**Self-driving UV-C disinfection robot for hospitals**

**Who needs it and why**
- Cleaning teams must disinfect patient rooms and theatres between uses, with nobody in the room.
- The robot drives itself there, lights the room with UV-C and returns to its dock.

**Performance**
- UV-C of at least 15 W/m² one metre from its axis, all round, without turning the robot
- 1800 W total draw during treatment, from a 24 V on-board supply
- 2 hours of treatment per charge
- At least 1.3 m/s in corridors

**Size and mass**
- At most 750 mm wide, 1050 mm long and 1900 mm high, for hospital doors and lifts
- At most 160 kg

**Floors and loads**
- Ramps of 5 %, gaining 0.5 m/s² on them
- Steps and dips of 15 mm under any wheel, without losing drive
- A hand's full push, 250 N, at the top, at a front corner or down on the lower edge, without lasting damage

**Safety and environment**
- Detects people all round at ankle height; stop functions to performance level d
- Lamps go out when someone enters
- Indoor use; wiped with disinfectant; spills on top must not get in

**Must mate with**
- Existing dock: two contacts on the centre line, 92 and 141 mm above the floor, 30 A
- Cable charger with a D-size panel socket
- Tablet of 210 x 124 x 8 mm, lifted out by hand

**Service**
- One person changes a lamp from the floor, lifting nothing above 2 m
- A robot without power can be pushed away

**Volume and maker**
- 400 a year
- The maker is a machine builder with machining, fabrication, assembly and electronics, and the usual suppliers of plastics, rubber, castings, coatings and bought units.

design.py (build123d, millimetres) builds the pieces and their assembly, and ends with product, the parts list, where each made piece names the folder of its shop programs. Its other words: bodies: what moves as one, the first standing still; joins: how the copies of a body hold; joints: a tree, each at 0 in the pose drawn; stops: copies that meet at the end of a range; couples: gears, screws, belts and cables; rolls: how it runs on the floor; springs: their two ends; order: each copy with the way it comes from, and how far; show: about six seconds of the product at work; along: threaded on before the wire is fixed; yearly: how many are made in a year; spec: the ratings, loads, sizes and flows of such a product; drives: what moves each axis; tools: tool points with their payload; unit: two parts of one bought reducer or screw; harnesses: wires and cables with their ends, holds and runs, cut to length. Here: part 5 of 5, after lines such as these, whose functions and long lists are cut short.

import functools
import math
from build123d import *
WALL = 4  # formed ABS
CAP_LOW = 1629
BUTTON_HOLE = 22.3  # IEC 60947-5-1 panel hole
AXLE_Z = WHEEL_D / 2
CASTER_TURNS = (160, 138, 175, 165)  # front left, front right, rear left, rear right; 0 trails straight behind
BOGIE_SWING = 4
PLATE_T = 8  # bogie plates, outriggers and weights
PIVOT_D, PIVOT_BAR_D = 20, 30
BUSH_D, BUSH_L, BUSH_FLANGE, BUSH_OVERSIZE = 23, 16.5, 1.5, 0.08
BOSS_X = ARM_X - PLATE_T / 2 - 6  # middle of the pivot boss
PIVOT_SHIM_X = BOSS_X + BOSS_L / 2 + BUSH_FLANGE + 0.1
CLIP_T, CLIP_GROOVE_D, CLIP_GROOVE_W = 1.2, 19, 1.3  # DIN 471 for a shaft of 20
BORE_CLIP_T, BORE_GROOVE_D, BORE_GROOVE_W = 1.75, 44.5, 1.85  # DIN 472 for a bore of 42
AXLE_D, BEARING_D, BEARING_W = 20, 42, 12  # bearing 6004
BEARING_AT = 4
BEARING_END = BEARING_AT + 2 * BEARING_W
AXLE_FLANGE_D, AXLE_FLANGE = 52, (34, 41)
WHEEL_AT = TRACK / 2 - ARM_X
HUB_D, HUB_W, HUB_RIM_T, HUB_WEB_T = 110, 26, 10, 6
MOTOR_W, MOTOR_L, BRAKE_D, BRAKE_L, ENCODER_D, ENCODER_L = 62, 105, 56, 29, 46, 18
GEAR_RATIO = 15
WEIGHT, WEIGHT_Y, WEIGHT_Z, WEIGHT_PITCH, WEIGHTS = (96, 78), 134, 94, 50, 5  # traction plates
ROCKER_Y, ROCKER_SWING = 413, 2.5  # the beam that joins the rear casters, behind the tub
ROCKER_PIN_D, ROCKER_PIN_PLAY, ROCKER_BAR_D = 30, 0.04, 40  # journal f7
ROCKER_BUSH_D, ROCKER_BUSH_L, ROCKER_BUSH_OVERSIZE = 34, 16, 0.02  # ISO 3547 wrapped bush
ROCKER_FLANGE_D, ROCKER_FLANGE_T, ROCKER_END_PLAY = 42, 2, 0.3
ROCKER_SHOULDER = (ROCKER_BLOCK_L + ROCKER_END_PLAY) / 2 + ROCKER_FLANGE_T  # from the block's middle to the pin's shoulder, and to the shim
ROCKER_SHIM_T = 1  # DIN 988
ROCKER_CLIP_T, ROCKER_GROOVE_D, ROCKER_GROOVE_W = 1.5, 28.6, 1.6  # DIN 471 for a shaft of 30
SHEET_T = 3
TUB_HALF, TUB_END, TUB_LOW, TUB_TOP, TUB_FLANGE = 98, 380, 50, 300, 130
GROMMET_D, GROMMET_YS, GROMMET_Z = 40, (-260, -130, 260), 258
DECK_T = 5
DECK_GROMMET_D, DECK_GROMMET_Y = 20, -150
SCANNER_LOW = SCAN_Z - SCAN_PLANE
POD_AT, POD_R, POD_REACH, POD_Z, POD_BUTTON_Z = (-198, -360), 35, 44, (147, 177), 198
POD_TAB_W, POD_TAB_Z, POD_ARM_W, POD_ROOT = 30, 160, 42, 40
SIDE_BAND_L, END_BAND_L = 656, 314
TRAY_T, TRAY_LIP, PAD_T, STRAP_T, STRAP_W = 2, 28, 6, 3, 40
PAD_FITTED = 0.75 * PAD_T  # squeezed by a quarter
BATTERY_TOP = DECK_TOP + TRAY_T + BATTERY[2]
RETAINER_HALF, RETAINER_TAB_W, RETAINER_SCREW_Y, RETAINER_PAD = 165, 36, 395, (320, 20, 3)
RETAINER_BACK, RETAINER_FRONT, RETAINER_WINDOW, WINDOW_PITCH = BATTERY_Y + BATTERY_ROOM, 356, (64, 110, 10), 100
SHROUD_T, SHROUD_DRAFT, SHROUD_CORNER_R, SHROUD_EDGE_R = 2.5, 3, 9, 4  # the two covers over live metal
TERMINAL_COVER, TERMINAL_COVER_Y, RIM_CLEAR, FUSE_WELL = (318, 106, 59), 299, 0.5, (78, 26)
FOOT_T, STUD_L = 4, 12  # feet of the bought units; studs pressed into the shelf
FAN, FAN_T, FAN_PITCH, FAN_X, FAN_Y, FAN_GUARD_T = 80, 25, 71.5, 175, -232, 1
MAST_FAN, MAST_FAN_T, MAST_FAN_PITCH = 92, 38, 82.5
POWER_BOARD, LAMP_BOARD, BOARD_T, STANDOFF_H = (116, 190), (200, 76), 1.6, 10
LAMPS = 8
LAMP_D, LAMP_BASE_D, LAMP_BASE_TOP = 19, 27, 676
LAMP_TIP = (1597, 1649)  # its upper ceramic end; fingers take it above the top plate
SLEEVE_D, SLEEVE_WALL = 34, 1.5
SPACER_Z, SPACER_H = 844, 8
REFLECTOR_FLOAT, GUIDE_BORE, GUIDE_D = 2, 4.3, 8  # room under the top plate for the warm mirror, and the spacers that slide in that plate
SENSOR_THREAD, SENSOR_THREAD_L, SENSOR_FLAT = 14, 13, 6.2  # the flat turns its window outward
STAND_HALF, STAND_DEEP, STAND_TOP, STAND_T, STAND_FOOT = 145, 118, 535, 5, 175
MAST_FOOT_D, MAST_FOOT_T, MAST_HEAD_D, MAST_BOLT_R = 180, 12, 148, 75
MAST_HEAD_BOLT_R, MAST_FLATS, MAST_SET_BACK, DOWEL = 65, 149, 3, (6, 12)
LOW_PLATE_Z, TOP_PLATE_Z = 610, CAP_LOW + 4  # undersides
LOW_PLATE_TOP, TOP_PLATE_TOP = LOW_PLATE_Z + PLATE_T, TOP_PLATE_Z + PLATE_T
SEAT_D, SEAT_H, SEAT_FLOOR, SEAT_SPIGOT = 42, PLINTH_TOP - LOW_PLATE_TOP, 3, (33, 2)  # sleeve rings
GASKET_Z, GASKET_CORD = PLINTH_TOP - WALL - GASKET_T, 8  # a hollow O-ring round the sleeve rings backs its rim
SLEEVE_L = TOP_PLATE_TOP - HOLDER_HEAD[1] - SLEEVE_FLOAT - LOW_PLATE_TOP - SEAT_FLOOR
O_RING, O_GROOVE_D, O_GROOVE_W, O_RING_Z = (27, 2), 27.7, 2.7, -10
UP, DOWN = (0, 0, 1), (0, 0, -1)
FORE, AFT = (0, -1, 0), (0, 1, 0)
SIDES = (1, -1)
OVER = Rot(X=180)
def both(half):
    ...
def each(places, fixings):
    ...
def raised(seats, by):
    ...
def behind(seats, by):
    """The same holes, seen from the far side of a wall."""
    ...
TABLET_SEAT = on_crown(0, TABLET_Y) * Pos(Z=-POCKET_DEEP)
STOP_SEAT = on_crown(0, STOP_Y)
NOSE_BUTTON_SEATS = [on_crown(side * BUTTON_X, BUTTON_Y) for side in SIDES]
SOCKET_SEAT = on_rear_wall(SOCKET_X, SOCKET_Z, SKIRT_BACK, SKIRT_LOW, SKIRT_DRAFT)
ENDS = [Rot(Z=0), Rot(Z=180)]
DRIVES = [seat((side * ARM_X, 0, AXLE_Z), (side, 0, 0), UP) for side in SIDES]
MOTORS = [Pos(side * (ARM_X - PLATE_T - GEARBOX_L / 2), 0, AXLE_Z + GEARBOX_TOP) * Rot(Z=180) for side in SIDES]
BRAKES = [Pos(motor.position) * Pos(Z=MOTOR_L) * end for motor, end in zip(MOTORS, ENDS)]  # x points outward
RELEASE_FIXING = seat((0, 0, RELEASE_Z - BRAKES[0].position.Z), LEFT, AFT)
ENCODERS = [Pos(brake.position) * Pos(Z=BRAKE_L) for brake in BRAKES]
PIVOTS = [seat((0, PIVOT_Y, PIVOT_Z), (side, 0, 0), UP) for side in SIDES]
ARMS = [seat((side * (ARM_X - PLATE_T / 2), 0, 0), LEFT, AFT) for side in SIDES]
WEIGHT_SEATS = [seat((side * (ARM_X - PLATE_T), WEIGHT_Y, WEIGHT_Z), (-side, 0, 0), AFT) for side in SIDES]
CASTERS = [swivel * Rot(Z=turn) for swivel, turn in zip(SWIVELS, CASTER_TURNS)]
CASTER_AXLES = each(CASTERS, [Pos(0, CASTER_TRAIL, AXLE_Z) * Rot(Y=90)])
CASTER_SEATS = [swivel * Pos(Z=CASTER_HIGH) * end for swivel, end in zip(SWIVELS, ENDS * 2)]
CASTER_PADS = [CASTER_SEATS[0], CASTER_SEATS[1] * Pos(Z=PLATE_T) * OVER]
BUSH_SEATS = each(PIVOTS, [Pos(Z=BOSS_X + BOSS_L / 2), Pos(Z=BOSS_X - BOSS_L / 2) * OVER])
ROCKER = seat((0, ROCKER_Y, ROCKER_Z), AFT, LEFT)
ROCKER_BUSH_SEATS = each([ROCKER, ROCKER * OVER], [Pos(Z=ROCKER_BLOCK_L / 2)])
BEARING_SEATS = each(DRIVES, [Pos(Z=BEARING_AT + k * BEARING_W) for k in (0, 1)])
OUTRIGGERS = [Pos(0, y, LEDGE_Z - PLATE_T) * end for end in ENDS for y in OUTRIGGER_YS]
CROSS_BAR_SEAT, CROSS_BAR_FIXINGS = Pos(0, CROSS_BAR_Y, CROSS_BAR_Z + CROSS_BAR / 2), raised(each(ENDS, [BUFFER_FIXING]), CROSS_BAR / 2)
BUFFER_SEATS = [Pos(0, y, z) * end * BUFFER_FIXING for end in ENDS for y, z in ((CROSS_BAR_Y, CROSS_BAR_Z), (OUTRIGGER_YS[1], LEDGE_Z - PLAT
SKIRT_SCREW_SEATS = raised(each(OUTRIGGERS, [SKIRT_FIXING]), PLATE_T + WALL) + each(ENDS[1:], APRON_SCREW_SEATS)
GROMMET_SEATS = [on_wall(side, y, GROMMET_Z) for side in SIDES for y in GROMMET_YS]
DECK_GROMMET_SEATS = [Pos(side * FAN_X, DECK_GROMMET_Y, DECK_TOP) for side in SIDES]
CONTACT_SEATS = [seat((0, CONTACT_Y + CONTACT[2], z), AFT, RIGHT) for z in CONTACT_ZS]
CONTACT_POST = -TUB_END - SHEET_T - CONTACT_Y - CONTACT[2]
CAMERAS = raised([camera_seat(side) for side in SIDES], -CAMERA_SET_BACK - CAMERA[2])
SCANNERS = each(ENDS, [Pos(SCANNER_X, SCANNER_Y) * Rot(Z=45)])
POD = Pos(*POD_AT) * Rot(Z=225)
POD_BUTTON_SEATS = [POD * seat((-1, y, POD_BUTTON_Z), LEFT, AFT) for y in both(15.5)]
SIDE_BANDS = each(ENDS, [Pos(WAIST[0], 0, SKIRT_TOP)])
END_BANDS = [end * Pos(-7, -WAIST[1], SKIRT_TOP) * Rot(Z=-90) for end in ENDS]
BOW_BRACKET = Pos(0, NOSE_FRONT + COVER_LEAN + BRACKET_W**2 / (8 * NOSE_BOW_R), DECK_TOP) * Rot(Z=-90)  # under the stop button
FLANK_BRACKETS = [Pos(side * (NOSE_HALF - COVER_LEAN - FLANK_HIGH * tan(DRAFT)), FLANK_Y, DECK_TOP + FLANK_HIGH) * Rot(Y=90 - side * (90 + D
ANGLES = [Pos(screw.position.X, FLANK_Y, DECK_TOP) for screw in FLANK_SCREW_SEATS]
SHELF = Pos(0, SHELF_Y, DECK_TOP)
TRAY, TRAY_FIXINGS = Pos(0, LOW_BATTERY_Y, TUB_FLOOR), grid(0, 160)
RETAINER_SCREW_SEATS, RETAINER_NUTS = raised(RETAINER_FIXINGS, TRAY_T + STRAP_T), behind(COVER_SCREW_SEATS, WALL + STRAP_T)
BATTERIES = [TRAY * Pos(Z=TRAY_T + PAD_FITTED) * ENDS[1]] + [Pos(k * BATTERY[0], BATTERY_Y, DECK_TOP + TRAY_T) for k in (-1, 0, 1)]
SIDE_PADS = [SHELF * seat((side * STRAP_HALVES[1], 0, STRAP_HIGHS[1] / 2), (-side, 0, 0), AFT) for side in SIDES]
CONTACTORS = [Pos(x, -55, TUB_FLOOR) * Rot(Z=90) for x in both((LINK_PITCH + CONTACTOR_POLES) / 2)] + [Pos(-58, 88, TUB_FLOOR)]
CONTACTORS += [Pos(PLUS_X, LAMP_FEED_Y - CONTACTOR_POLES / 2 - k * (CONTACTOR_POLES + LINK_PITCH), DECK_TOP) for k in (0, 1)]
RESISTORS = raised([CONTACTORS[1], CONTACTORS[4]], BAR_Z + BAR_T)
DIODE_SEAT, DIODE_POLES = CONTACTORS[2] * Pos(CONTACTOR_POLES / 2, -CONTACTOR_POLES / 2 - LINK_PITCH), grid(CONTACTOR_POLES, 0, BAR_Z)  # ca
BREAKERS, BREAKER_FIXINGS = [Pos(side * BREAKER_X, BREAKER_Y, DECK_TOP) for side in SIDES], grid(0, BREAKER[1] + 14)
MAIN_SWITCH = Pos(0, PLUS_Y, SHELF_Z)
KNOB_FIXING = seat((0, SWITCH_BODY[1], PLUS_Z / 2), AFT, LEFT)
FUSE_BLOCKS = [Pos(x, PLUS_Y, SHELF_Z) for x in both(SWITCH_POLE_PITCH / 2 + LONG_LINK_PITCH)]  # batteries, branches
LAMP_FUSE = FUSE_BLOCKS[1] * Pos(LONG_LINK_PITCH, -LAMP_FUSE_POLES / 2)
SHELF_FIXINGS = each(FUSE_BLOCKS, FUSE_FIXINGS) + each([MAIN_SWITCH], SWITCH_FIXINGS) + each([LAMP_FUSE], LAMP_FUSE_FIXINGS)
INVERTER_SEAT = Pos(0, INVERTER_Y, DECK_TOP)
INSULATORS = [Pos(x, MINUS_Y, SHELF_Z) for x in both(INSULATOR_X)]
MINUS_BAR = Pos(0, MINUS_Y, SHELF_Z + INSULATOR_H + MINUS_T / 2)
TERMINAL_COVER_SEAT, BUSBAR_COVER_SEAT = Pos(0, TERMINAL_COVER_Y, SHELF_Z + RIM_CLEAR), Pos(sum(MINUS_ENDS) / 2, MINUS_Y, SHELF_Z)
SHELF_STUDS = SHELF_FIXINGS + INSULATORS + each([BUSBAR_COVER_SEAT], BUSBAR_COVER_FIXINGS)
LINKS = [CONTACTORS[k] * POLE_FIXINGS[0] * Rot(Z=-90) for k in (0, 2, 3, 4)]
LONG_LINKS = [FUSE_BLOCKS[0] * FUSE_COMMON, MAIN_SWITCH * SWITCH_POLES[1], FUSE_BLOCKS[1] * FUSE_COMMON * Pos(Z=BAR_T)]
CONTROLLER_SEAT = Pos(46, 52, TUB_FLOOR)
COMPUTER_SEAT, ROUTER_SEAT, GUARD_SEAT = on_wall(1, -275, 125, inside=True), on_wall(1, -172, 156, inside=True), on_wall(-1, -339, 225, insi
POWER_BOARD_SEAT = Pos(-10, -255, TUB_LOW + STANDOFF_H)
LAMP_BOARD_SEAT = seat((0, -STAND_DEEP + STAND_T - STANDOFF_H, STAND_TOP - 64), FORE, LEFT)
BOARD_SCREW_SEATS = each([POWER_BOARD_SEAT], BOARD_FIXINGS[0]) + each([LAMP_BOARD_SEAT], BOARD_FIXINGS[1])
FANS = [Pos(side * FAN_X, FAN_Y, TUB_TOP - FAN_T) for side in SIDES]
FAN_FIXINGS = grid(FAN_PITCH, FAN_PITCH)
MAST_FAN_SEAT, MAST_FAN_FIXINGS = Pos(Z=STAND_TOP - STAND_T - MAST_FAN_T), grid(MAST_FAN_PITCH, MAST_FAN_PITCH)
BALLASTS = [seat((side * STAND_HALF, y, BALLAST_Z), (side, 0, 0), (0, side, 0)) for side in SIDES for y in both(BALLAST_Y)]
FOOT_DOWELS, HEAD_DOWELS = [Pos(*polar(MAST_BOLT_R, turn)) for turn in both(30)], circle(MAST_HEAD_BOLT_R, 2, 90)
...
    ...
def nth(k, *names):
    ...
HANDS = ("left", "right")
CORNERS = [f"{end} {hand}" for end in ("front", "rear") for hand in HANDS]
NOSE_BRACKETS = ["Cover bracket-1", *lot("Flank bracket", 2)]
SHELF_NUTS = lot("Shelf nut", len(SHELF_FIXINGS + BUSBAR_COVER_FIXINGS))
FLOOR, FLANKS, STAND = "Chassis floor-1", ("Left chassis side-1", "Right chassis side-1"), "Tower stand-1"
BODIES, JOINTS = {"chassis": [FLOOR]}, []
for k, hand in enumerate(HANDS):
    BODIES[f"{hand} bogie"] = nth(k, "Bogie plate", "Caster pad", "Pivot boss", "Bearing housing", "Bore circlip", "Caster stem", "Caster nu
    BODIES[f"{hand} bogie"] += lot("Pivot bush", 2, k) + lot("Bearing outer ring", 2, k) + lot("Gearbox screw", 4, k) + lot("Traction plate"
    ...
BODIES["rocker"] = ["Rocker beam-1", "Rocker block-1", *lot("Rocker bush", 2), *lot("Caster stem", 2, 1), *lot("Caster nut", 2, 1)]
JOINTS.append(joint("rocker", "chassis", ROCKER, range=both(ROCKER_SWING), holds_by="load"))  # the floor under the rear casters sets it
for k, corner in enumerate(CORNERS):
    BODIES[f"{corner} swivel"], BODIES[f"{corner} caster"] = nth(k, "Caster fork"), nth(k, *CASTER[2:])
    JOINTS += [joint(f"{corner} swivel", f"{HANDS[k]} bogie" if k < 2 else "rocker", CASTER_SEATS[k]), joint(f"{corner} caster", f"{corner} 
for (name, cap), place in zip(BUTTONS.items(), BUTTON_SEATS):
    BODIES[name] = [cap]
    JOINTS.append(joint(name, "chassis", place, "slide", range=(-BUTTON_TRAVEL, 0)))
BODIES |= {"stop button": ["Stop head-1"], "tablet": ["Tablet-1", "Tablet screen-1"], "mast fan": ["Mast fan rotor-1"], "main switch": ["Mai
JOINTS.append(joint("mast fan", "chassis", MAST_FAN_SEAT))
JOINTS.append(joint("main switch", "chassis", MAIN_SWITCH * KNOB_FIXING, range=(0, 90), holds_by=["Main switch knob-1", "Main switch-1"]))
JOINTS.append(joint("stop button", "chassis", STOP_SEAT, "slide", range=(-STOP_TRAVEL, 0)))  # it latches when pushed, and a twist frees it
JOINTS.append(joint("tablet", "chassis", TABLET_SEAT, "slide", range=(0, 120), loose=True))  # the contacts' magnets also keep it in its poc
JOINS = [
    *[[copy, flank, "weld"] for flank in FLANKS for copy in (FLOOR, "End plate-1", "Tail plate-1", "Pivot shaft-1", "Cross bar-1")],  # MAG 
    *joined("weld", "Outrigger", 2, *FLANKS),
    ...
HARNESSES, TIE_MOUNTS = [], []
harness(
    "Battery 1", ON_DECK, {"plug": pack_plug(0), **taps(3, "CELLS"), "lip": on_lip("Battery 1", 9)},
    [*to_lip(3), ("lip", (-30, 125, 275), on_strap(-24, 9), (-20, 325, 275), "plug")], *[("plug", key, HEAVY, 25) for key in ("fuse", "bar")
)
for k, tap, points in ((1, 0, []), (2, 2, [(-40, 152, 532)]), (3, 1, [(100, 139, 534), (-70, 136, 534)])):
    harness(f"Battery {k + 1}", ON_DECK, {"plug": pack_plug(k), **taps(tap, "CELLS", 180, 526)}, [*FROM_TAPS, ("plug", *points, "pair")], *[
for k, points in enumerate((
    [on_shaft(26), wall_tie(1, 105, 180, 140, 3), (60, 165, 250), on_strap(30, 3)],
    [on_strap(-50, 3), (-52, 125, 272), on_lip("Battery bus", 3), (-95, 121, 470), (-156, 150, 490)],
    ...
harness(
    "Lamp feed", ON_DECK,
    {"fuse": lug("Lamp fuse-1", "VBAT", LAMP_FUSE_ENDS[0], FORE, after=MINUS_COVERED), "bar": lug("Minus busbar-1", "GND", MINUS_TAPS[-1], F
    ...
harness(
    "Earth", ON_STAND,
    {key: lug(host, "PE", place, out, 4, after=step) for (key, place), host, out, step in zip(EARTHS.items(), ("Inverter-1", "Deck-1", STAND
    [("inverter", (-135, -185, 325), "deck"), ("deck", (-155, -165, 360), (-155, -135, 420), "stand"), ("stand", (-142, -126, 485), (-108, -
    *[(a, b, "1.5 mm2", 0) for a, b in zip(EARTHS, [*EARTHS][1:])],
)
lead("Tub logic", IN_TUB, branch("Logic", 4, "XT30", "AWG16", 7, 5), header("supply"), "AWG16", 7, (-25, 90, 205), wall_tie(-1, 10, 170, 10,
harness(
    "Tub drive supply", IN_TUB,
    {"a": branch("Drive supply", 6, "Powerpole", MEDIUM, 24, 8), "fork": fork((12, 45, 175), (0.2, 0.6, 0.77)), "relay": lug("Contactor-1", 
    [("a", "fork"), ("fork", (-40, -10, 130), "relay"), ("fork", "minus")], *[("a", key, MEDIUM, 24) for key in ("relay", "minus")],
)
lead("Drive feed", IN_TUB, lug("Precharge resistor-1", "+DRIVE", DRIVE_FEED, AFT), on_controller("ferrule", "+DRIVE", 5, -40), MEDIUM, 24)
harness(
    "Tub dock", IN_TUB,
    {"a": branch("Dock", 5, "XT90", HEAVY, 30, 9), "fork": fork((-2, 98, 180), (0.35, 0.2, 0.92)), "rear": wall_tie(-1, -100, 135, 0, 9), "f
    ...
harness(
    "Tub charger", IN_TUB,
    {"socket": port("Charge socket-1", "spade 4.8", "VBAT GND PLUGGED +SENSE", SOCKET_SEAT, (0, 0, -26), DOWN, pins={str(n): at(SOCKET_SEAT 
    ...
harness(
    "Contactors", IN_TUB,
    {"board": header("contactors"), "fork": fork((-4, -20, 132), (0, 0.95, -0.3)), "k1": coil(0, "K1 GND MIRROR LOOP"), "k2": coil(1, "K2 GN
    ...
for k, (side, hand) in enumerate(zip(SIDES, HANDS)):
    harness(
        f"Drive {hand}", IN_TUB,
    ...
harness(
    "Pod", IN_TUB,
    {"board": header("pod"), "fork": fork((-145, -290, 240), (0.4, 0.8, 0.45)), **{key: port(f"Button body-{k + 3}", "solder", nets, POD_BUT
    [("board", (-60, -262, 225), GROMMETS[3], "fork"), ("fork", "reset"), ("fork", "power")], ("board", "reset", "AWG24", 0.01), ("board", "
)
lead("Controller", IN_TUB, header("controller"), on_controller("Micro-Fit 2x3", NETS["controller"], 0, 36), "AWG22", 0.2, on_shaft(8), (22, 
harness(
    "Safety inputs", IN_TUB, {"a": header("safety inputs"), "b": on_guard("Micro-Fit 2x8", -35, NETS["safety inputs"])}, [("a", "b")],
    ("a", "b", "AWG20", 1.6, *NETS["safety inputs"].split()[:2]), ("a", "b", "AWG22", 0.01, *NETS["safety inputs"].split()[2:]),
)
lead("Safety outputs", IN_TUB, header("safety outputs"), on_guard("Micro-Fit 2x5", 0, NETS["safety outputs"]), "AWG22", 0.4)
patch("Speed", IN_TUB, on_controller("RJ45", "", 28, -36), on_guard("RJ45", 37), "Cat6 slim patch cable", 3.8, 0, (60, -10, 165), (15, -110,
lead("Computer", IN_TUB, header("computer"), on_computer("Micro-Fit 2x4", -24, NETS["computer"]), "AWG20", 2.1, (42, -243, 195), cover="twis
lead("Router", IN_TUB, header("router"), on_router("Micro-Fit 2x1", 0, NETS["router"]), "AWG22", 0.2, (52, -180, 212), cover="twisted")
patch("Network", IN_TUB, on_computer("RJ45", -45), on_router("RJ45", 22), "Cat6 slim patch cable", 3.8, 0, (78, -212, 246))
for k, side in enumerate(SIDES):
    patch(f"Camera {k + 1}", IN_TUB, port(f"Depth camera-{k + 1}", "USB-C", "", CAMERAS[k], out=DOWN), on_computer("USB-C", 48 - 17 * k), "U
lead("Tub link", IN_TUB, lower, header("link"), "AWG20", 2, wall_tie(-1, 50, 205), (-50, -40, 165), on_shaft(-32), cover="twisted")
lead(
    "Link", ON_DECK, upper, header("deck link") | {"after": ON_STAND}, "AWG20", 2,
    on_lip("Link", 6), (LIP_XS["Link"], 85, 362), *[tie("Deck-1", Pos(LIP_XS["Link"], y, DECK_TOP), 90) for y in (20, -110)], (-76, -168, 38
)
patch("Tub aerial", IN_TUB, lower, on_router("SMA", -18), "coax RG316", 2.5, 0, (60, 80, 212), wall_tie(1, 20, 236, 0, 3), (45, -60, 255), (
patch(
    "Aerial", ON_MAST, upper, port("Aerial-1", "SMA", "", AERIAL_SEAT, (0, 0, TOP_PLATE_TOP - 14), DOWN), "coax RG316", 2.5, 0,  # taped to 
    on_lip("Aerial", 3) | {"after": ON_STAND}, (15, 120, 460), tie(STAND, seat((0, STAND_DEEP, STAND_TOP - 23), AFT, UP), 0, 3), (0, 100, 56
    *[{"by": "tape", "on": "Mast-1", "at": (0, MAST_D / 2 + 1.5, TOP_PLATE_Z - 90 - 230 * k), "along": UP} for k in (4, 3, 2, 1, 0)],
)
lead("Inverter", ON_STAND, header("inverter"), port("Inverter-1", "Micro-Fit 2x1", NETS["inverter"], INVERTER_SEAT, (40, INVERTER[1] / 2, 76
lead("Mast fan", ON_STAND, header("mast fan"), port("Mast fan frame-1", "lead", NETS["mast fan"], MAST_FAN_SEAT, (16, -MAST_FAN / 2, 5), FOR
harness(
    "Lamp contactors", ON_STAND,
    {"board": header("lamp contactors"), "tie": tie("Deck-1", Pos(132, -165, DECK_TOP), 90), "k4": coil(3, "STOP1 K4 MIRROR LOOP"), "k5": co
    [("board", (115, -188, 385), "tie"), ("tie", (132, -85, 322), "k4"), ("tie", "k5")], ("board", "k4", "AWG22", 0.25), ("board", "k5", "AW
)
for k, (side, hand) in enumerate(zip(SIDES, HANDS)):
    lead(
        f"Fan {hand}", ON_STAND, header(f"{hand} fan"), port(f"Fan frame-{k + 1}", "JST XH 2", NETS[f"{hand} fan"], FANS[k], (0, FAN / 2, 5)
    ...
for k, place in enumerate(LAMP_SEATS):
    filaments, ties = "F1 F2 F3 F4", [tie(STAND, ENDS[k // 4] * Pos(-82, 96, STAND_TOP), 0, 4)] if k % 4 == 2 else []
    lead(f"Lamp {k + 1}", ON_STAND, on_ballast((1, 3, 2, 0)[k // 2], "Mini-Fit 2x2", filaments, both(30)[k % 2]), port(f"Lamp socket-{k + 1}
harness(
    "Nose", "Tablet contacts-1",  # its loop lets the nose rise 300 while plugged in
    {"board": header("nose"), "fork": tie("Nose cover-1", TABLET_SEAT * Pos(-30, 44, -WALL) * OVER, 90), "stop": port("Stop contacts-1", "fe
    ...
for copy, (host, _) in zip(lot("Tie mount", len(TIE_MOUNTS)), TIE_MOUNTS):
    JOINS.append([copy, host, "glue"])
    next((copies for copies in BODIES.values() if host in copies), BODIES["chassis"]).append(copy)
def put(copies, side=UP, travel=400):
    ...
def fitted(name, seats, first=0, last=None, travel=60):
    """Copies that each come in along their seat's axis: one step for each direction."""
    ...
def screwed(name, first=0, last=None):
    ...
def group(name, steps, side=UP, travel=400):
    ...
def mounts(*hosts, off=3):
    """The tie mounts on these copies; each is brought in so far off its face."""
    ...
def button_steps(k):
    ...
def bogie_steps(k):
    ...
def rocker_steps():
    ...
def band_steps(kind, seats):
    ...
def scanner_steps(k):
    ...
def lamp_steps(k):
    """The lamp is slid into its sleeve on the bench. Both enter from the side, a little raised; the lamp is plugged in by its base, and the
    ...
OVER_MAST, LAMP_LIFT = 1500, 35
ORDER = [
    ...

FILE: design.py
    *screwed("Busbar screw", 0, 4),
    {"put": ["Computer-1"], "path": [(-10, 0, 0), (0, 65, 0), (0, 0, 300)]},
    *[{"put": [copy], "path": [way(place, (0, 0, 10)), (0, 0, 300)]} for copy, place in (("Router-1", ROUTER_SEAT), ("Safety controller-1", GUARD_SEAT))],
    *screwed("Wall unit screw"),
    put("Battery tray-1"),
    *screwed("Tray screw", 0, 2),
    *map(put, nth(0, "Battery pad", "Battery", "Battery strap")),
    *screwed("Strap screw", 0, 2),
    *mounts("Battery strap-1"),
    *group("cameras", [put("Camera carrier-1"), *fitted("Depth camera", CAMERAS), *screwed("Camera screw"), put(lot("Contact bush", 2), AFT), put(lot("Dock contact", 2), FORE), *screwed("Contact screw")], FORE),
    *screwed("Carrier screw"),
    put("Corner pod-1"),
    *screwed("Pod screw"),
    put("Pod bracket-1"),
    *screwed("Pod bracket screw"),
    *button_steps(2),
    *button_steps(3),
    *bogie_steps(0),
    *bogie_steps(1),
    *rocker_steps(),
    put("Front skirt-1", FORE),
    *group("skirt", [put("Skirt-1"), put("Charge socket-1", way(SOCKET_SEAT)), put("Socket plate-1", way(SOCKET_SEAT, DOWN), 60), *screwed("Socket screw")]),
    *band_steps("Side", SIDE_BANDS),
    *band_steps("End", END_BANDS),
    *screwed("Skirt screw"),
    *screwed("Lug screw", 0, 3),
    *screwed("Link screw", 0, 1),
    *group("deck", [
        put("Deck-1"),
        put(lot("Deck grommet", 2)),
        *[put(nth(k, "Fan frame", "Fan rotor"), DOWN) for k in (0, 1)],
        put(lot("Fan guard", 2), DOWN),
        *screwed("Fan screw"),
        *scanner_steps(0),
        *scanner_steps(1),
        *screwed("Hanger screw"),
    ]),
    *screwed("Deck screw"),
    put([*nth(3, "Contactor"), *nth(4, "Contactor"), *lot("Mains breaker", 2), "Inverter-1", *lot("Deck angle", 2)]),
    *screwed("Deck unit screw"),
    *screwed("Angle screw"),
    *mounts("Deck-1", "Inverter-1"),
    *group("shelf", [put("Wide battery strap-1"), put(lot("Shelf stud", len(SHELF_STUDS)), DOWN, 60), *fitted("Side pad", SIDE_PADS)]),
    *screwed("Strap screw", 2),
    put([*lot("Fuse block", 2), *lot("Insulator", 2), "Lamp fuse-1", "Main switch-1", "Main switch knob-1"]),
    put(SHELF_NUTS[:-2]),
    put([*lot("Link bar", 2, 1), *lot("Long link bar", 2), "Minus busbar-1"]),
    put(["Long link bar-3", "Precharge resistor-2"]),
    *screwed("Busbar screw", 4),
    *screwed("Link screw", 1),
    *screwed("Insulator screw"),
    *screwed("Lug screw", 3, len(LUG_SEATS)),
    *screwed("Earth screw", 0, 2),
    put("Busbar cover-1"),
    put(SHELF_NUTS[-2:]),
    *screwed("Lug screw", len(LUG_SEATS)),
    put(["Terminal cover-1", "Lamp fuse cap-1"]),
    *screwed("Terminal cover screw"),
    put("Roof pad-1"),
    *group("tower", [
        put(STAND),
        *fitted("Ballast nut", BALLAST_NUTS),
        *fitted("Earth nut", EARTH_NUTS),
        *fitted("Standoff", STANDOFF_HOLES, 6),
        *mounts(STAND),
        *group("mast", [put("Mast foot-1"), put("Mast-1"), put("Mast head-1"), put(lot("Mast dowel", 2), DOWN, 60), put(lot("Mast dowel", 2, 1), UP, 60)]),
        *screwed("Mast screw"),
        put(["Mast fan frame-1", "Mast fan rotor-1"], DOWN),
        *screwed("Mast fan screw"),
        put("Lamp board-1", FORE),
        *screwed("Board screw", 6),
        *group("reflector", [
            put("Lower lamp plate-1"),
            put(lot("Lamp socket", LAMPS) + lot("Motion sensor", 4) + lot("Plate post", 4), DOWN),
            put(lot("Sensor nut", 4)),
            *screwed("Lamp socket screw"),
            *screwed("Plate screw"),
            *map(put, (lot("Sleeve ring", LAMPS), "Plinth O-ring-1", "Plinth gasket-1")),
            *[step for k in (0, 1) for step in group(f"reflector half {k + 1}", [put(nth(k, "Reflector half")), *fitted("Reflector nut", REFLECTOR_NUTS, 4 * k, 4 * k + 4)])],
            *screwed("Reflector screw", 0, 4),
        ], UP, OVER_MAST),
        *screwed("Post screw"),
    ]),
    *screwed("Stand screw"),

    *[{"put": nth(k, "Ballast"), "path": [way(place, (0, 0, 12)), (0, 0, 70), way(place, (0, 0, 200))]} for k, place in enumerate(BALLASTS)],
    *mounts(*lot("Ballast", 4)),
    *screwed("Ballast screw"),
    *screwed("Earth screw", 2),
    put("Wide battery tray-1", AFT),
    *screwed("Tray screw", 2),
    put(["Battery-2", "Battery-4"], AFT),
    put("Battery-3", AFT),
    *group("retainer", [put("Battery retainer-1"), *fitted("Retainer nut", RETAINER_NUTS), put("Retainer pad-1", DOWN)], AFT),
    *screwed("Retainer screw"),
    *[step for k, bracket in enumerate(NOSE_BRACKETS) for step in group(f"nose bracket {k + 1}", [put(bracket), *fitted("Bracket nut", BRACKET_NUTS, k, k + 1)])],
    *screwed("Bracket screw"),
    *group("nose", [
        put("Nose cover-1"),
        *button_steps(0),
        *button_steps(1),
        put("Stop disc-1", way(STOP_SEAT)),
        put(["Stop body-1", "Stop head-1"], way(STOP_SEAT)),
        put("Stop contacts-1", way(STOP_SEAT, DOWN)),
        *mounts("Nose cover-1"),
        put("Tablet contacts-1", way(TABLET_SEAT, DOWN)),
    ], UP, OVER_MAST),
    {"put": ["Rear cover-1"], "path": [(0, 40, 0), (-10.5, 200, 20), (0, 450, 0)]},  # it sidles round the rear scanner and over the fuses
    *screwed("Cover screw"),
    *group("top plate", [put("Top lamp plate-1"), put(["Aerial-1", *lot("Lifting eye", 2)]), put(["Aerial nut-1", *lot("Eye nut", 2)], DOWN)]),
    *screwed("Top plate screw"),
    put(lot("Reflector spacer", 4)),
    *screwed("Reflector screw", 4),
    *[step for k in range(LAMPS) for step in lamp_steps(k)],
    *group("cap", [put("Cap-1"), put(lot("Cap boss", 4), DOWN), put(lot("Cap insert", 4), DOWN)]),
    *[{"put": nth(k, "Cap screw"), "path": [(0, 0, -40), way(boss, (60, 0, 0))]} for k, boss in enumerate(CAP_BOSSES)],
    put(BODIES["tablet"], way(TABLET_SEAT)),
]


# ---------------------------------------------------------------- assembly
def placed(piece, places):
    return [place * piece for place in places]


def screws(name):
    return placed(screw(SCREWS[name][0]), SCREWS[name][1])


if __name__ == "__main__":
    assembly = Compound(children=[
        Location() * make_chassis_floor(),  # Chassis floor-1
        Location() * make_left_chassis_side(),  # Left chassis side-1
        Location() * make_right_chassis_side(),  # Right chassis side-1
        Location() * make_end_plate(),  # End plate-1
        Location() * make_tail_plate(),  # Tail plate-1
        Location() * make_tail_ledge(),  # Tail ledge-1
        *placed(make_gusset(), each(OUTRIGGERS, [Pos(TUB_HALF, 0, PLATE_T) * Rot(X=90)])),  # Gusset
        CROSS_BAR_SEAT * make_cross_bar(),  # Cross bar-1
        Location() * make_pod_arm(),  # Pod arm-1
        *placed(make_outrigger(), OUTRIGGERS),  # Outrigger
        ROCKER * make_rocker_pin(),  # Rocker pin-1
        PIVOTS[0] * make_pivot_shaft(),  # Pivot shaft-1
        *placed(clinch_nut(5), LEDGE_NUTS),  # Ledge nut
        *placed(clinch_nut(4), FLOOR_NUTS[4]),  # Floor nut
        *placed(clinch_nut(5), FLOOR_NUTS[5]),  # Battery nut
        *placed(tube(3, 4.2, STANDOFF_H), raised(BOARD_SCREW_SEATS, -STANDOFF_H)),  # Standoff
        *placed(make_buffer(), BUFFER_SEATS),  # Buffer
        *placed(make_grommet(GROMMET_D, SHEET_T, 3), GROMMET_SEATS),  # Grommet
        *placed(make_grommet(DECK_GROMMET_D, DECK_T, 1.5), DECK_GROMMET_SEATS),  # Deck grommet
        Location() * make_deck(),  # Deck-1
        *screws("Deck screw"),  # Deck screw
        *placed(make_bogie_plate(), ARMS),  # Bogie plate
        *placed(make_caster_pad(), CASTER_PADS),  # Caster pad
        *placed(make_pivot_boss(), raised(PIVOTS, BOSS_X)),  # Pivot boss
        *placed(collar(PIVOT_D, BUSH_D + BUSH_OVERSIZE, BUSH_L - BUSH_FLANGE, 30, BUSH_FLANGE), BUSH_SEATS),  # Pivot bush
        *placed(tube(PIVOT_D, 28, 1), raised(PIVOTS, PIVOT_SHIM_X)),  # Pivot shim
        *placed(circlip(CLIP_GROOVE_D, 25, CLIP_T), raised(PIVOTS, PIVOT_SHIM_X + 1.05)),  # Pivot circlip
        *placed(make_traction_plate(), each(WEIGHT_SEATS, [Pos(Z=k * PLATE_T) for k in range(WEIGHTS)])),  # Traction plate
        *screws("Traction screw"),  # Traction screw
        *placed(make_bearing_housing(), DRIVES),  # Bearing housing
        *placed(tube(27.4, BEARING_D, BEARING_W), BEARING_SEATS),  # Bearing outer ring
        *placed(tube(AXLE_D, 27, BEARING_W), BEARING_SEATS),  # Bearing inner ring
        *placed(circlip(37, BORE_GROOVE_D, BORE_CLIP_T), raised(DRIVES, BEARING_END + 0.05)),  # Bore circlip
        *placed(make_drive_axle(), DRIVES),  # Drive axle
        *placed(circlip(CLIP_GROOVE_D, 25, CLIP_T), raised(DRIVES, BEARING_AT - CLIP_T - 0.05)),  # Axle circlip
        *placed(make_key(), each(DRIVES, [KEY_SEAT])),  # Key
        *placed(make_wheel_hub(), raised(DRIVES, WHEEL_AT)),  # Wheel hub
        *placed(make_drive_tyre(), raised(DRIVES, WHEEL_AT)),  # Drive tyre
        *placed(make_wheel_ring(), raised(DRIVES, AXLE_FLANGE[1] + HUB_WEB_T)),  # Wheel ring
        *screws("Wheel screw"),  # Wheel screw
        *placed(make_gearbox_case(), DRIVES),  # Gearbox case
        *placed(make_gearbox_output(), DRIVES),  # Gearbox output
        *placed(make_motor_stator(), MOTORS),  # Motor stator
        *placed(make_motor_rotor(), MOTORS),  # Motor rotor
        *placed(make_brake_body(), BRAKES),  # Brake body
        *placed(make_brake_release(), each(BRAKES, [RELEASE_FIXING])),  # Brake release
        *placed(make_brake_disc(), raised(MOTORS, MOTOR_L)),  # Brake disc
        *placed(make_encoder_body(), ENCODERS),  # Encoder body
        *placed(make_encoder_disc(), ENCODERS),  # Encoder disc
        *screws("Gearbox screw"),  # Gearbox screw
        Location() * make_rocker_beam(),  # Rocker beam-1
        ROCKER * make_rocker_block(),  # Rocker block-1
        *placed(collar(ROCKER_PIN_D, ROCKER_BUSH_D + ROCKER_BUSH_OVERSIZE, ROCKER_BUSH_L - ROCKER_FLANGE_T, ROCKER_FLANGE_D, ROCKER_FLANGE_T), ROCKER_BUSH_SEATS),  # Rocker bush
        ROCKER * Pos(Z=ROCKER_SHOULDER) * tube(ROCKER_PIN_D, ROCKER_FLANGE_D, ROCKER_SHIM_T),  # Rocker shim-1
        ROCKER * Pos(Z=ROCKER_GROOVE_AT + 0.05) * circlip(ROCKER_GROOVE_D, 35.5, ROCKER_CLIP_T),  # Rocker circlip-1
        *placed(make_caster_stem(), CASTER_SEATS),  # Caster stem
        *placed(make_caster_fork(), CASTERS),  # Caster fork
        *placed(make_caster_wheel(), CASTER_AXLES),  # Caster wheel
        *placed(make_caster_tyre(), CASTER_AXLES),  # Caster tyre
        *placed(lock_nut(12, 18, 10.8, 14.4), raised(CASTER_SEATS, PLATE_T)),  # Caster nut
        TRAY * make_battery_tray(),  # Battery tray-1
        Location() * make_wide_battery_tray(),  # Wide battery tray-1
        *screws("Tray screw"),  # Tray screw
        TRAY * Pos(Z=TRAY_T) * make_battery_pad(),  # Battery pad-1
        *placed(make_battery(), BATTERIES),  # Battery
        Location() * make_battery_retainer(),  # Battery retainer-1
        Pos(0, RETAINER_FRONT + 1 + RETAINER_PAD[1] / 2, BATTERY_TOP + PAD_FITTED - PAD_T) * make_retainer_pad(),  # Retainer pad-1
        *placed(clinch_nut(5), RETAINER_NUTS),  # Retainer nut
        *screws("Retainer screw"),  # Retainer screw
        TRAY * make_battery_strap(),  # Battery strap-1
        SHELF * make_wide_battery_strap(),  # Wide battery strap-1
        *placed(make_side_pad(), SIDE_PADS),  # Side pad
        *placed(dowel(4, STUD_L), raised(SHELF_STUDS, -STRAP_T)),  # Shelf stud
        *placed(nut(4, 7, 3.2), raised(SHELF_FIXINGS, FOOT_T) + raised(SHELF_STUDS[-2:], SHROUD_T)),  # Shelf nut
        BUSBAR_COVER_SEAT * make_busbar_cover(),  # Busbar cover-1
        TERMINAL_COVER_SEAT * make_terminal_cover(),  # Terminal cover-1
        *screws("Terminal cover screw"),  # Terminal cover screw
        TERMINAL_COVER_SEAT * Pos(0, FUSE_WELLS[0].position.Y, TERMINAL_COVER[2]) * make_roof_pad(),  # Roof pad-1
        *screws("Strap screw"),  # Strap screw
        *placed(make_contactor(), CONTACTORS),  # Contactor
        DIODE_SEAT * make_dock_diode(),  # Dock diode-1
        CONTROLLER_SEAT * make_motor_controller(),  # Motor controller-1
        *screws("Floor unit screw"),  # Floor unit screw
        COMPUTER_SEAT * make_computer(),  # Computer-1
        ROUTER_SEAT * make_router(),  # Router-1
        GUARD_SEAT * make_safety_controller(),  # Safety controller-1
        *screws("Wall unit screw"),  # Wall unit screw
        POWER_BOARD_SEAT * make_power_board(),  # Power board-1
        LAMP_BOARD_SEAT * make_lamp_board(),  # Lamp board-1
        *screws("Board screw"),  # Board screw
        *placed(make_fuse_block(), FUSE_BLOCKS),  # Fuse block
        MAIN_SWITCH * make_main_switch(),  # Main switch-1
        MAIN_SWITCH * KNOB_FIXING * make_main_switch_knob(),  # Main switch knob-1
        LAMP_FUSE * make_lamp_fuse(),  # Lamp fuse-1
        LAMP_FUSE * make_lamp_fuse_cap(),  # Lamp fuse cap-1
        *placed(make_precharge_resistor(), RESISTORS),  # Precharge resistor
        POLES[2] * make_pole_spacer(),  # Pole spacer-1
        *placed(make_mains_breaker(), BREAKERS),  # Mains breaker
        INVERTER_SEAT * make_inverter(),  # Inverter-1
        *screws("Deck unit screw"),  # Deck unit screw
        *placed(make_insulator(), INSULATORS),  # Insulator
        *placed(make_link_bar(), LINKS),  # Link bar
        *placed(make_long_link_bar(), LONG_LINKS),  # Long link bar
        MINUS_BAR * make_minus_busbar(),  # Minus busbar-1
        *screws("Busbar screw"),  # Busbar screw
        *screws("Link screw"),  # Link screw
        *screws("Insulator screw"),  # Insulator screw
        *screws("Earth screw"),  # Earth screw
        *placed(clinch_nut(4), EARTH_NUTS),  # Earth nut
        *screws("Lug screw"),  # Lug screw
        *placed(fan_frame(FAN, FAN_T, FAN_FIXINGS), FANS),  # Fan frame
        *placed(fan_rotor(FAN, FAN_T), FANS),  # Fan rotor
        *placed(make_fan_guard(), FANS),  # Fan guard
        *screws("Fan screw"),  # Fan screw
        MAST_FAN_SEAT * fan_frame(MAST_FAN, MAST_FAN_T, MAST_FAN_FIXINGS),  # Mast fan frame-1
        MAST_FAN_SEAT * fan_rotor(MAST_FAN, MAST_FAN_T),  # Mast fan rotor-1
        *screws("Mast fan screw"),  # Mast fan screw
        Location() * make_camera_carrier(),  # Camera carrier-1
        *screws("Carrier screw"),  # Carrier screw
        *placed(make_depth_camera(), CAMERAS),  # Depth camera
        *screws("Camera screw"),  # Camera screw
        *placed(make_dock_contact(), CONTACT_SEATS),  # Dock contact
        *placed(make_contact_bush(), raised(CONTACT_SEATS, CONTACT_POST)),  # Contact bush
        *screws("Contact screw"),  # Contact screw
        *placed(make_scanner_hanger(), SCANNERS),  # Scanner hanger
        *screws("Hanger screw"),  # Hanger screw
        *placed(make_scanner_body(), SCANNERS),  # Scanner body
        *placed(make_scanner_head(), raised(SCANNERS, SCANNER_LOW)),  # Scanner head
        *screws("Scanner screw"),  # Scanner screw
        POD * make_pod_bracket(),  # Pod bracket-1
        *screws("Pod bracket screw"),  # Pod bracket screw
        POD * make_corner_pod(),  # Corner pod-1
        *screws("Pod screw"),  # Pod screw
        *placed(make_button_body(), BUTTON_SEATS),  # Button body
        *placed(nut(22, 25, 3), behind(NOSE_BUTTON_SEATS, WALL + 0.1) + behind(POD_BUTTON_SEATS, 3)),  # Button nut
        *placed(make_button_cap(), NOSE_BUTTON_SEATS),  # Button cap
        POD_BUTTON_SEATS[0] * make_button_cap(),  # Yellow button cap-1
        POD_BUTTON_SEATS[1] * make_button_cap(),  # Blue button cap-1
        Location() * make_front_skirt(),  # Front skirt-1
        Location() * make_skirt(),  # Skirt-1
        SOCKET_SEAT * make_charge_socket(),  # Charge socket-1
        *screws("Socket screw"),  # Socket screw
        SOCKET_SEAT * make_socket_plate(),  # Socket plate-1
        SIDE_BANDS[0] * make_side_light_band(),  # Side light band-1
        SIDE_BANDS[1] * make_right_side_light_band(),  # Right side light band-1
        *placed(make_end_light_band(), END_BANDS),  # End light band
        *placed(led_strip(SIDE_BAND_L), SIDE_BANDS),  # Side LED strip
        *placed(led_strip(END_BAND_L), END_BANDS),  # End LED strip
        *screws("Skirt screw"),  # Skirt screw
        Location() * make_tower_stand(),  # Tower stand-1
        *screws("Stand screw"),  # Stand screw
        *placed(clinch_nut(4), BALLAST_NUTS),  # Ballast nut
        *placed(make_ballast(), BALLASTS),  # Ballast
        *screws("Ballast screw"),  # Ballast screw
        Pos(Z=STAND_TOP + MAST_FOOT_T) * OVER * make_mast_foot(),  # Mast foot-1
        Pos(Z=STAND_TOP + MAST_SET_BACK) * make_mast(),  # Mast-1
        Pos(Z=TOP_PLATE_Z - PLATE_T) * make_mast_head(),  # Mast head-1
        *screws("Mast screw"),  # Mast screw
        *placed(dowel(*DOWEL), raised(FOOT_DOWELS, STAND_TOP - STAND_T) + raised(HEAD_DOWELS, TOP_PLATE_Z - PLATE_T)),  # Mast dowel
        *placed(make_plate_post(), raised(POSTS, STAND_TOP)),  # Plate post
        *screws("Post screw"),  # Post screw
        Pos(Z=LOW_PLATE_Z) * make_lower_lamp_plate(),  # Lower lamp plate-1
        *screws("Plate screw"),  # Plate screw
        *placed(make_lamp_socket(), raised(LAMP_SEATS, LOW_PLATE_Z)),  # Lamp socket
        *screws("Lamp socket screw"),  # Lamp socket screw
        *placed(make_motion_sensor(), raised(SENSOR_SEATS, LOW_PLATE_Z)),  # Motion sensor
        *placed(nut(SENSOR_THREAD, 17, 2.5), raised(SENSOR_SEATS, LOW_PLATE_TOP)),  # Sensor nut
        *placed(make_reflector_half(), raised(ENDS, LOW_PLATE_TOP)),  # Reflector half
        *placed(clinch_nut(4), REFLECTOR_NUTS),  # Reflector nut
        *screws("Reflector screw"),  # Reflector screw
        *placed(make_lamp_base(), raised(LAMP_SEATS, LOW_PLATE_Z)),  # Lamp base

        *placed(tube(LAMP_D - 2.4, LAMP_D, LAMP_TIP[0] - LAMP_BASE_TOP), raised(LAMP_SEATS, LAMP_BASE_TOP)),  # Lamp tube
        *placed(make_lamp_tip(), raised(LAMP_SEATS, LAMP_TIP[0])),  # Lamp tip
        *placed(make_lamp_spacer(), raised(LAMP_SEATS, SPACER_Z)),  # Lamp spacer
        *placed(make_snap_ring(), raised(LAMP_SEATS, SPACER_Z + SNAP_Z + SNAP_WIRE / 2)),  # Spacer circlip
        *placed(make_lamp_spring(), raised(LAMP_SEATS, LAMP_TIP[1])),  # Lamp spring
        *placed(make_sleeve_ring(), raised(LAMP_SEATS, LOW_PLATE_TOP)),  # Sleeve ring
        *placed(tube(SLEEVE_D - 2 * SLEEVE_WALL, SLEEVE_D, SLEEVE_L), raised(LAMP_SEATS, LOW_PLATE_TOP + SEAT_FLOOR)),  # Quartz sleeve
        Pos(Z=TOP_PLATE_Z) * make_top_lamp_plate(),  # Top lamp plate-1
        *screws("Top plate screw"),  # Top plate screw
        *placed(tube(GUIDE_BORE, GUIDE_D, GUIDE_L), GUIDES),  # Reflector spacer
        *placed(make_lamp_holder(), raised(LAMP_SEATS, TOP_PLATE_TOP)),  # Lamp holder
        *placed(make_o_ring(), raised(LAMP_SEATS, TOP_PLATE_TOP + O_RING_Z)),  # Holder O-ring
        *placed(make_lamp_lid(), raised(LAMP_SEATS, TOP_PLATE_TOP)),  # Lamp lid
        *screws("Lid screw"),  # Lid screw
        AERIAL_SEAT * Pos(Z=TOP_PLATE_TOP) * make_aerial(),  # Aerial-1
        AERIAL_SEAT * Pos(Z=TOP_PLATE_Z) * OVER * nut(12, 17, 4),  # Aerial nut-1
        *placed(make_lifting_eye(), raised(EYES, TOP_PLATE_TOP)),  # Lifting eye
        *placed(nut(8, 13, 6.8), behind(EYES, -TOP_PLATE_Z)),  # Eye nut
        Pos(Z=CAP_LOW) * make_cap(),  # Cap-1
        *placed(make_cap_boss(), raised(CAP_BOSSES, TOP_PLATE_TOP)),  # Cap boss
        *placed(make_cap_insert(), behind(CAP_BOSSES, -TOP_PLATE_TOP)),  # Cap insert
        *screws("Cap screw"),  # Cap screw
        Location() * make_rear_cover(),  # Rear cover-1
        *screws("Cover screw"),  # Cover screw
        Location() * make_nose_cover(),  # Nose cover-1
        Pos(Z=GASKET_Z) * make_plinth_gasket(),  # Plinth gasket-1
        Pos(Z=LOW_PLATE_TOP + GASKET_CORD / 2) * make_plinth_o_ring(),  # Plinth O-ring-1
        BOW_BRACKET * make_cover_bracket(),  # Cover bracket-1
        *placed(make_flank_bracket(), FLANK_BRACKETS),  # Flank bracket
        *placed(make_deck_angle(), ANGLES),  # Deck angle
        *screws("Angle screw"),  # Angle screw
        *placed(clinch_nut(5), BRACKET_NUTS),  # Bracket nut
        *screws("Bracket screw"),  # Bracket screw
        *placed(make_tie_mount(), [mount for _, mount in TIE_MOUNTS]),  # Tie mount
        STOP_SEAT * tube(BUTTON_HOLE, 60, LEGEND_T),  # Stop disc-1
        STOP_SEAT * make_stop_body(),  # Stop body-1
        STOP_SEAT * make_stop_head(),  # Stop head-1
        STOP_SEAT * make_stop_contacts(),  # Stop contacts-1
        TABLET_SEAT * make_tablet_contacts(),  # Tablet contacts-1
        TABLET_SEAT * make_tablet(),  # Tablet-1
        TABLET_SEAT * make_tablet_screen(),  # Tablet screen-1
    ])

SWING, RUN = 100, 700
PUSH = 250  # N, a hand's full force
product = {
    "name": "UV-C disinfection robot",
    "yearly": 400,
    "pieces": PIECES,
    "bodies": BODIES,
    "joins": JOINS,
    "joints": JOINTS,
    "stops": [
        *[{"joint": f"{hand} bogie", "at": swing, "between": [f"Bogie plate-{k + 1}", buffer]} for k, hand in enumerate(HANDS) for swing, buffer in zip(both(BOGIE_SWING), lot("Buffer", 2, k))],
        *[{"joint": "rocker", "at": swing, "between": ["Rocker beam-1", "Tail plate-1"]} for swing in both(ROCKER_SWING)],
    ],
    "couples": [{"follows": f"{hand} rotor", "drive": f"{hand} wheel", "ratio": SIDES[k] * GEAR_RATIO, "between": nth(k, "Motor rotor", "Gearbox output"), "unit": True} for k, hand in enumerate(HANDS)],
    # 250 W at 3450 rpm is 0.69 N m; 15:1 at 87% gives 9 N m and 230 rpm, which is 1.5 m/s
    # 140 kg gaining 0.5 m/s2 up a 5 % slope asks 5.2 N m of each wheel; each brake holds 15 N m against 2 on that slope
    "drives": [{"joint": f"{hand} wheel", "by": nth(k, "Motor stator", "Motor rotor"), "rated": 9, "peak": 20, "speed": 1380, "brake": True} for k, hand in enumerate(HANDS)],
    "tools": [{"on": "Top lamp plate-1", "at": [0, 0, TOP_PLATE_Z], "payload_kg": 0}],  # its only tool is the fixed lamp tower
    "rolls": {"along": FORE, "wheels": [[f"{hand} wheel", f"Drive tyre-{k + 1}"] for k, hand in enumerate(HANDS)]},  # it also steers by these two, and the casters swivel and roll
    "springs": [{"copy": copy, "from": ["chassis", at(s, 0, 0, LAMP_TIP[1])], "to": ["chassis", at(s, 0, 0, LAMP_TIP[1] + SPRING_L)]} for copy, s in zip(lot("Lamp spring", LAMPS), LAMP_SEATS)],
    "harnesses": HARNESSES,
    "order": ORDER,
    "show": [
        {"move": {"lamp button": -BUTTON_TRAVEL}, "seconds": 0.3},
        {"move": {"lamp button": 0, "roll": SWING, **{f"{corner} swivel": -turn for corner, turn in zip(CORNERS, CASTER_TURNS)}}, "seconds": 1.2},
        {"light": True, "seconds": 0.5},
        {"move": {"roll": RUN, **{f"{corner} caster": round(math.degrees((RUN - SWING) / AXLE_Z)) for corner in CORNERS}, "left fan": 3600, "right fan": 3600, "mast fan": 3600}, "seconds": 3},
        {"move": {"stop button": -STOP_TRAVEL}, "seconds": 0.4},
        {"light": False, "seconds": 0.6},
    ],
    "spec": {
        "size": [930, 660, 1710], "grams": 140000, "volts": 24, "watts": 1800, "run_hours": 2,
        "loads": [
            {"on": "Mast head-1", "newtons": PUSH, "way": AFT, "at": [0, 0, TOP_PLATE_Z]},
            {"on": "Corner pod-1", "newtons": PUSH, "way": AFT, "at": at(POD, POD_REACH + POD_R, 0, POD_TAB_Z)},
            {"on": "Outrigger-1", "newtons": PUSH, "way": DOWN, "at": at(SKIRT_SCREW_SEATS[0])},
        ],
    },
}
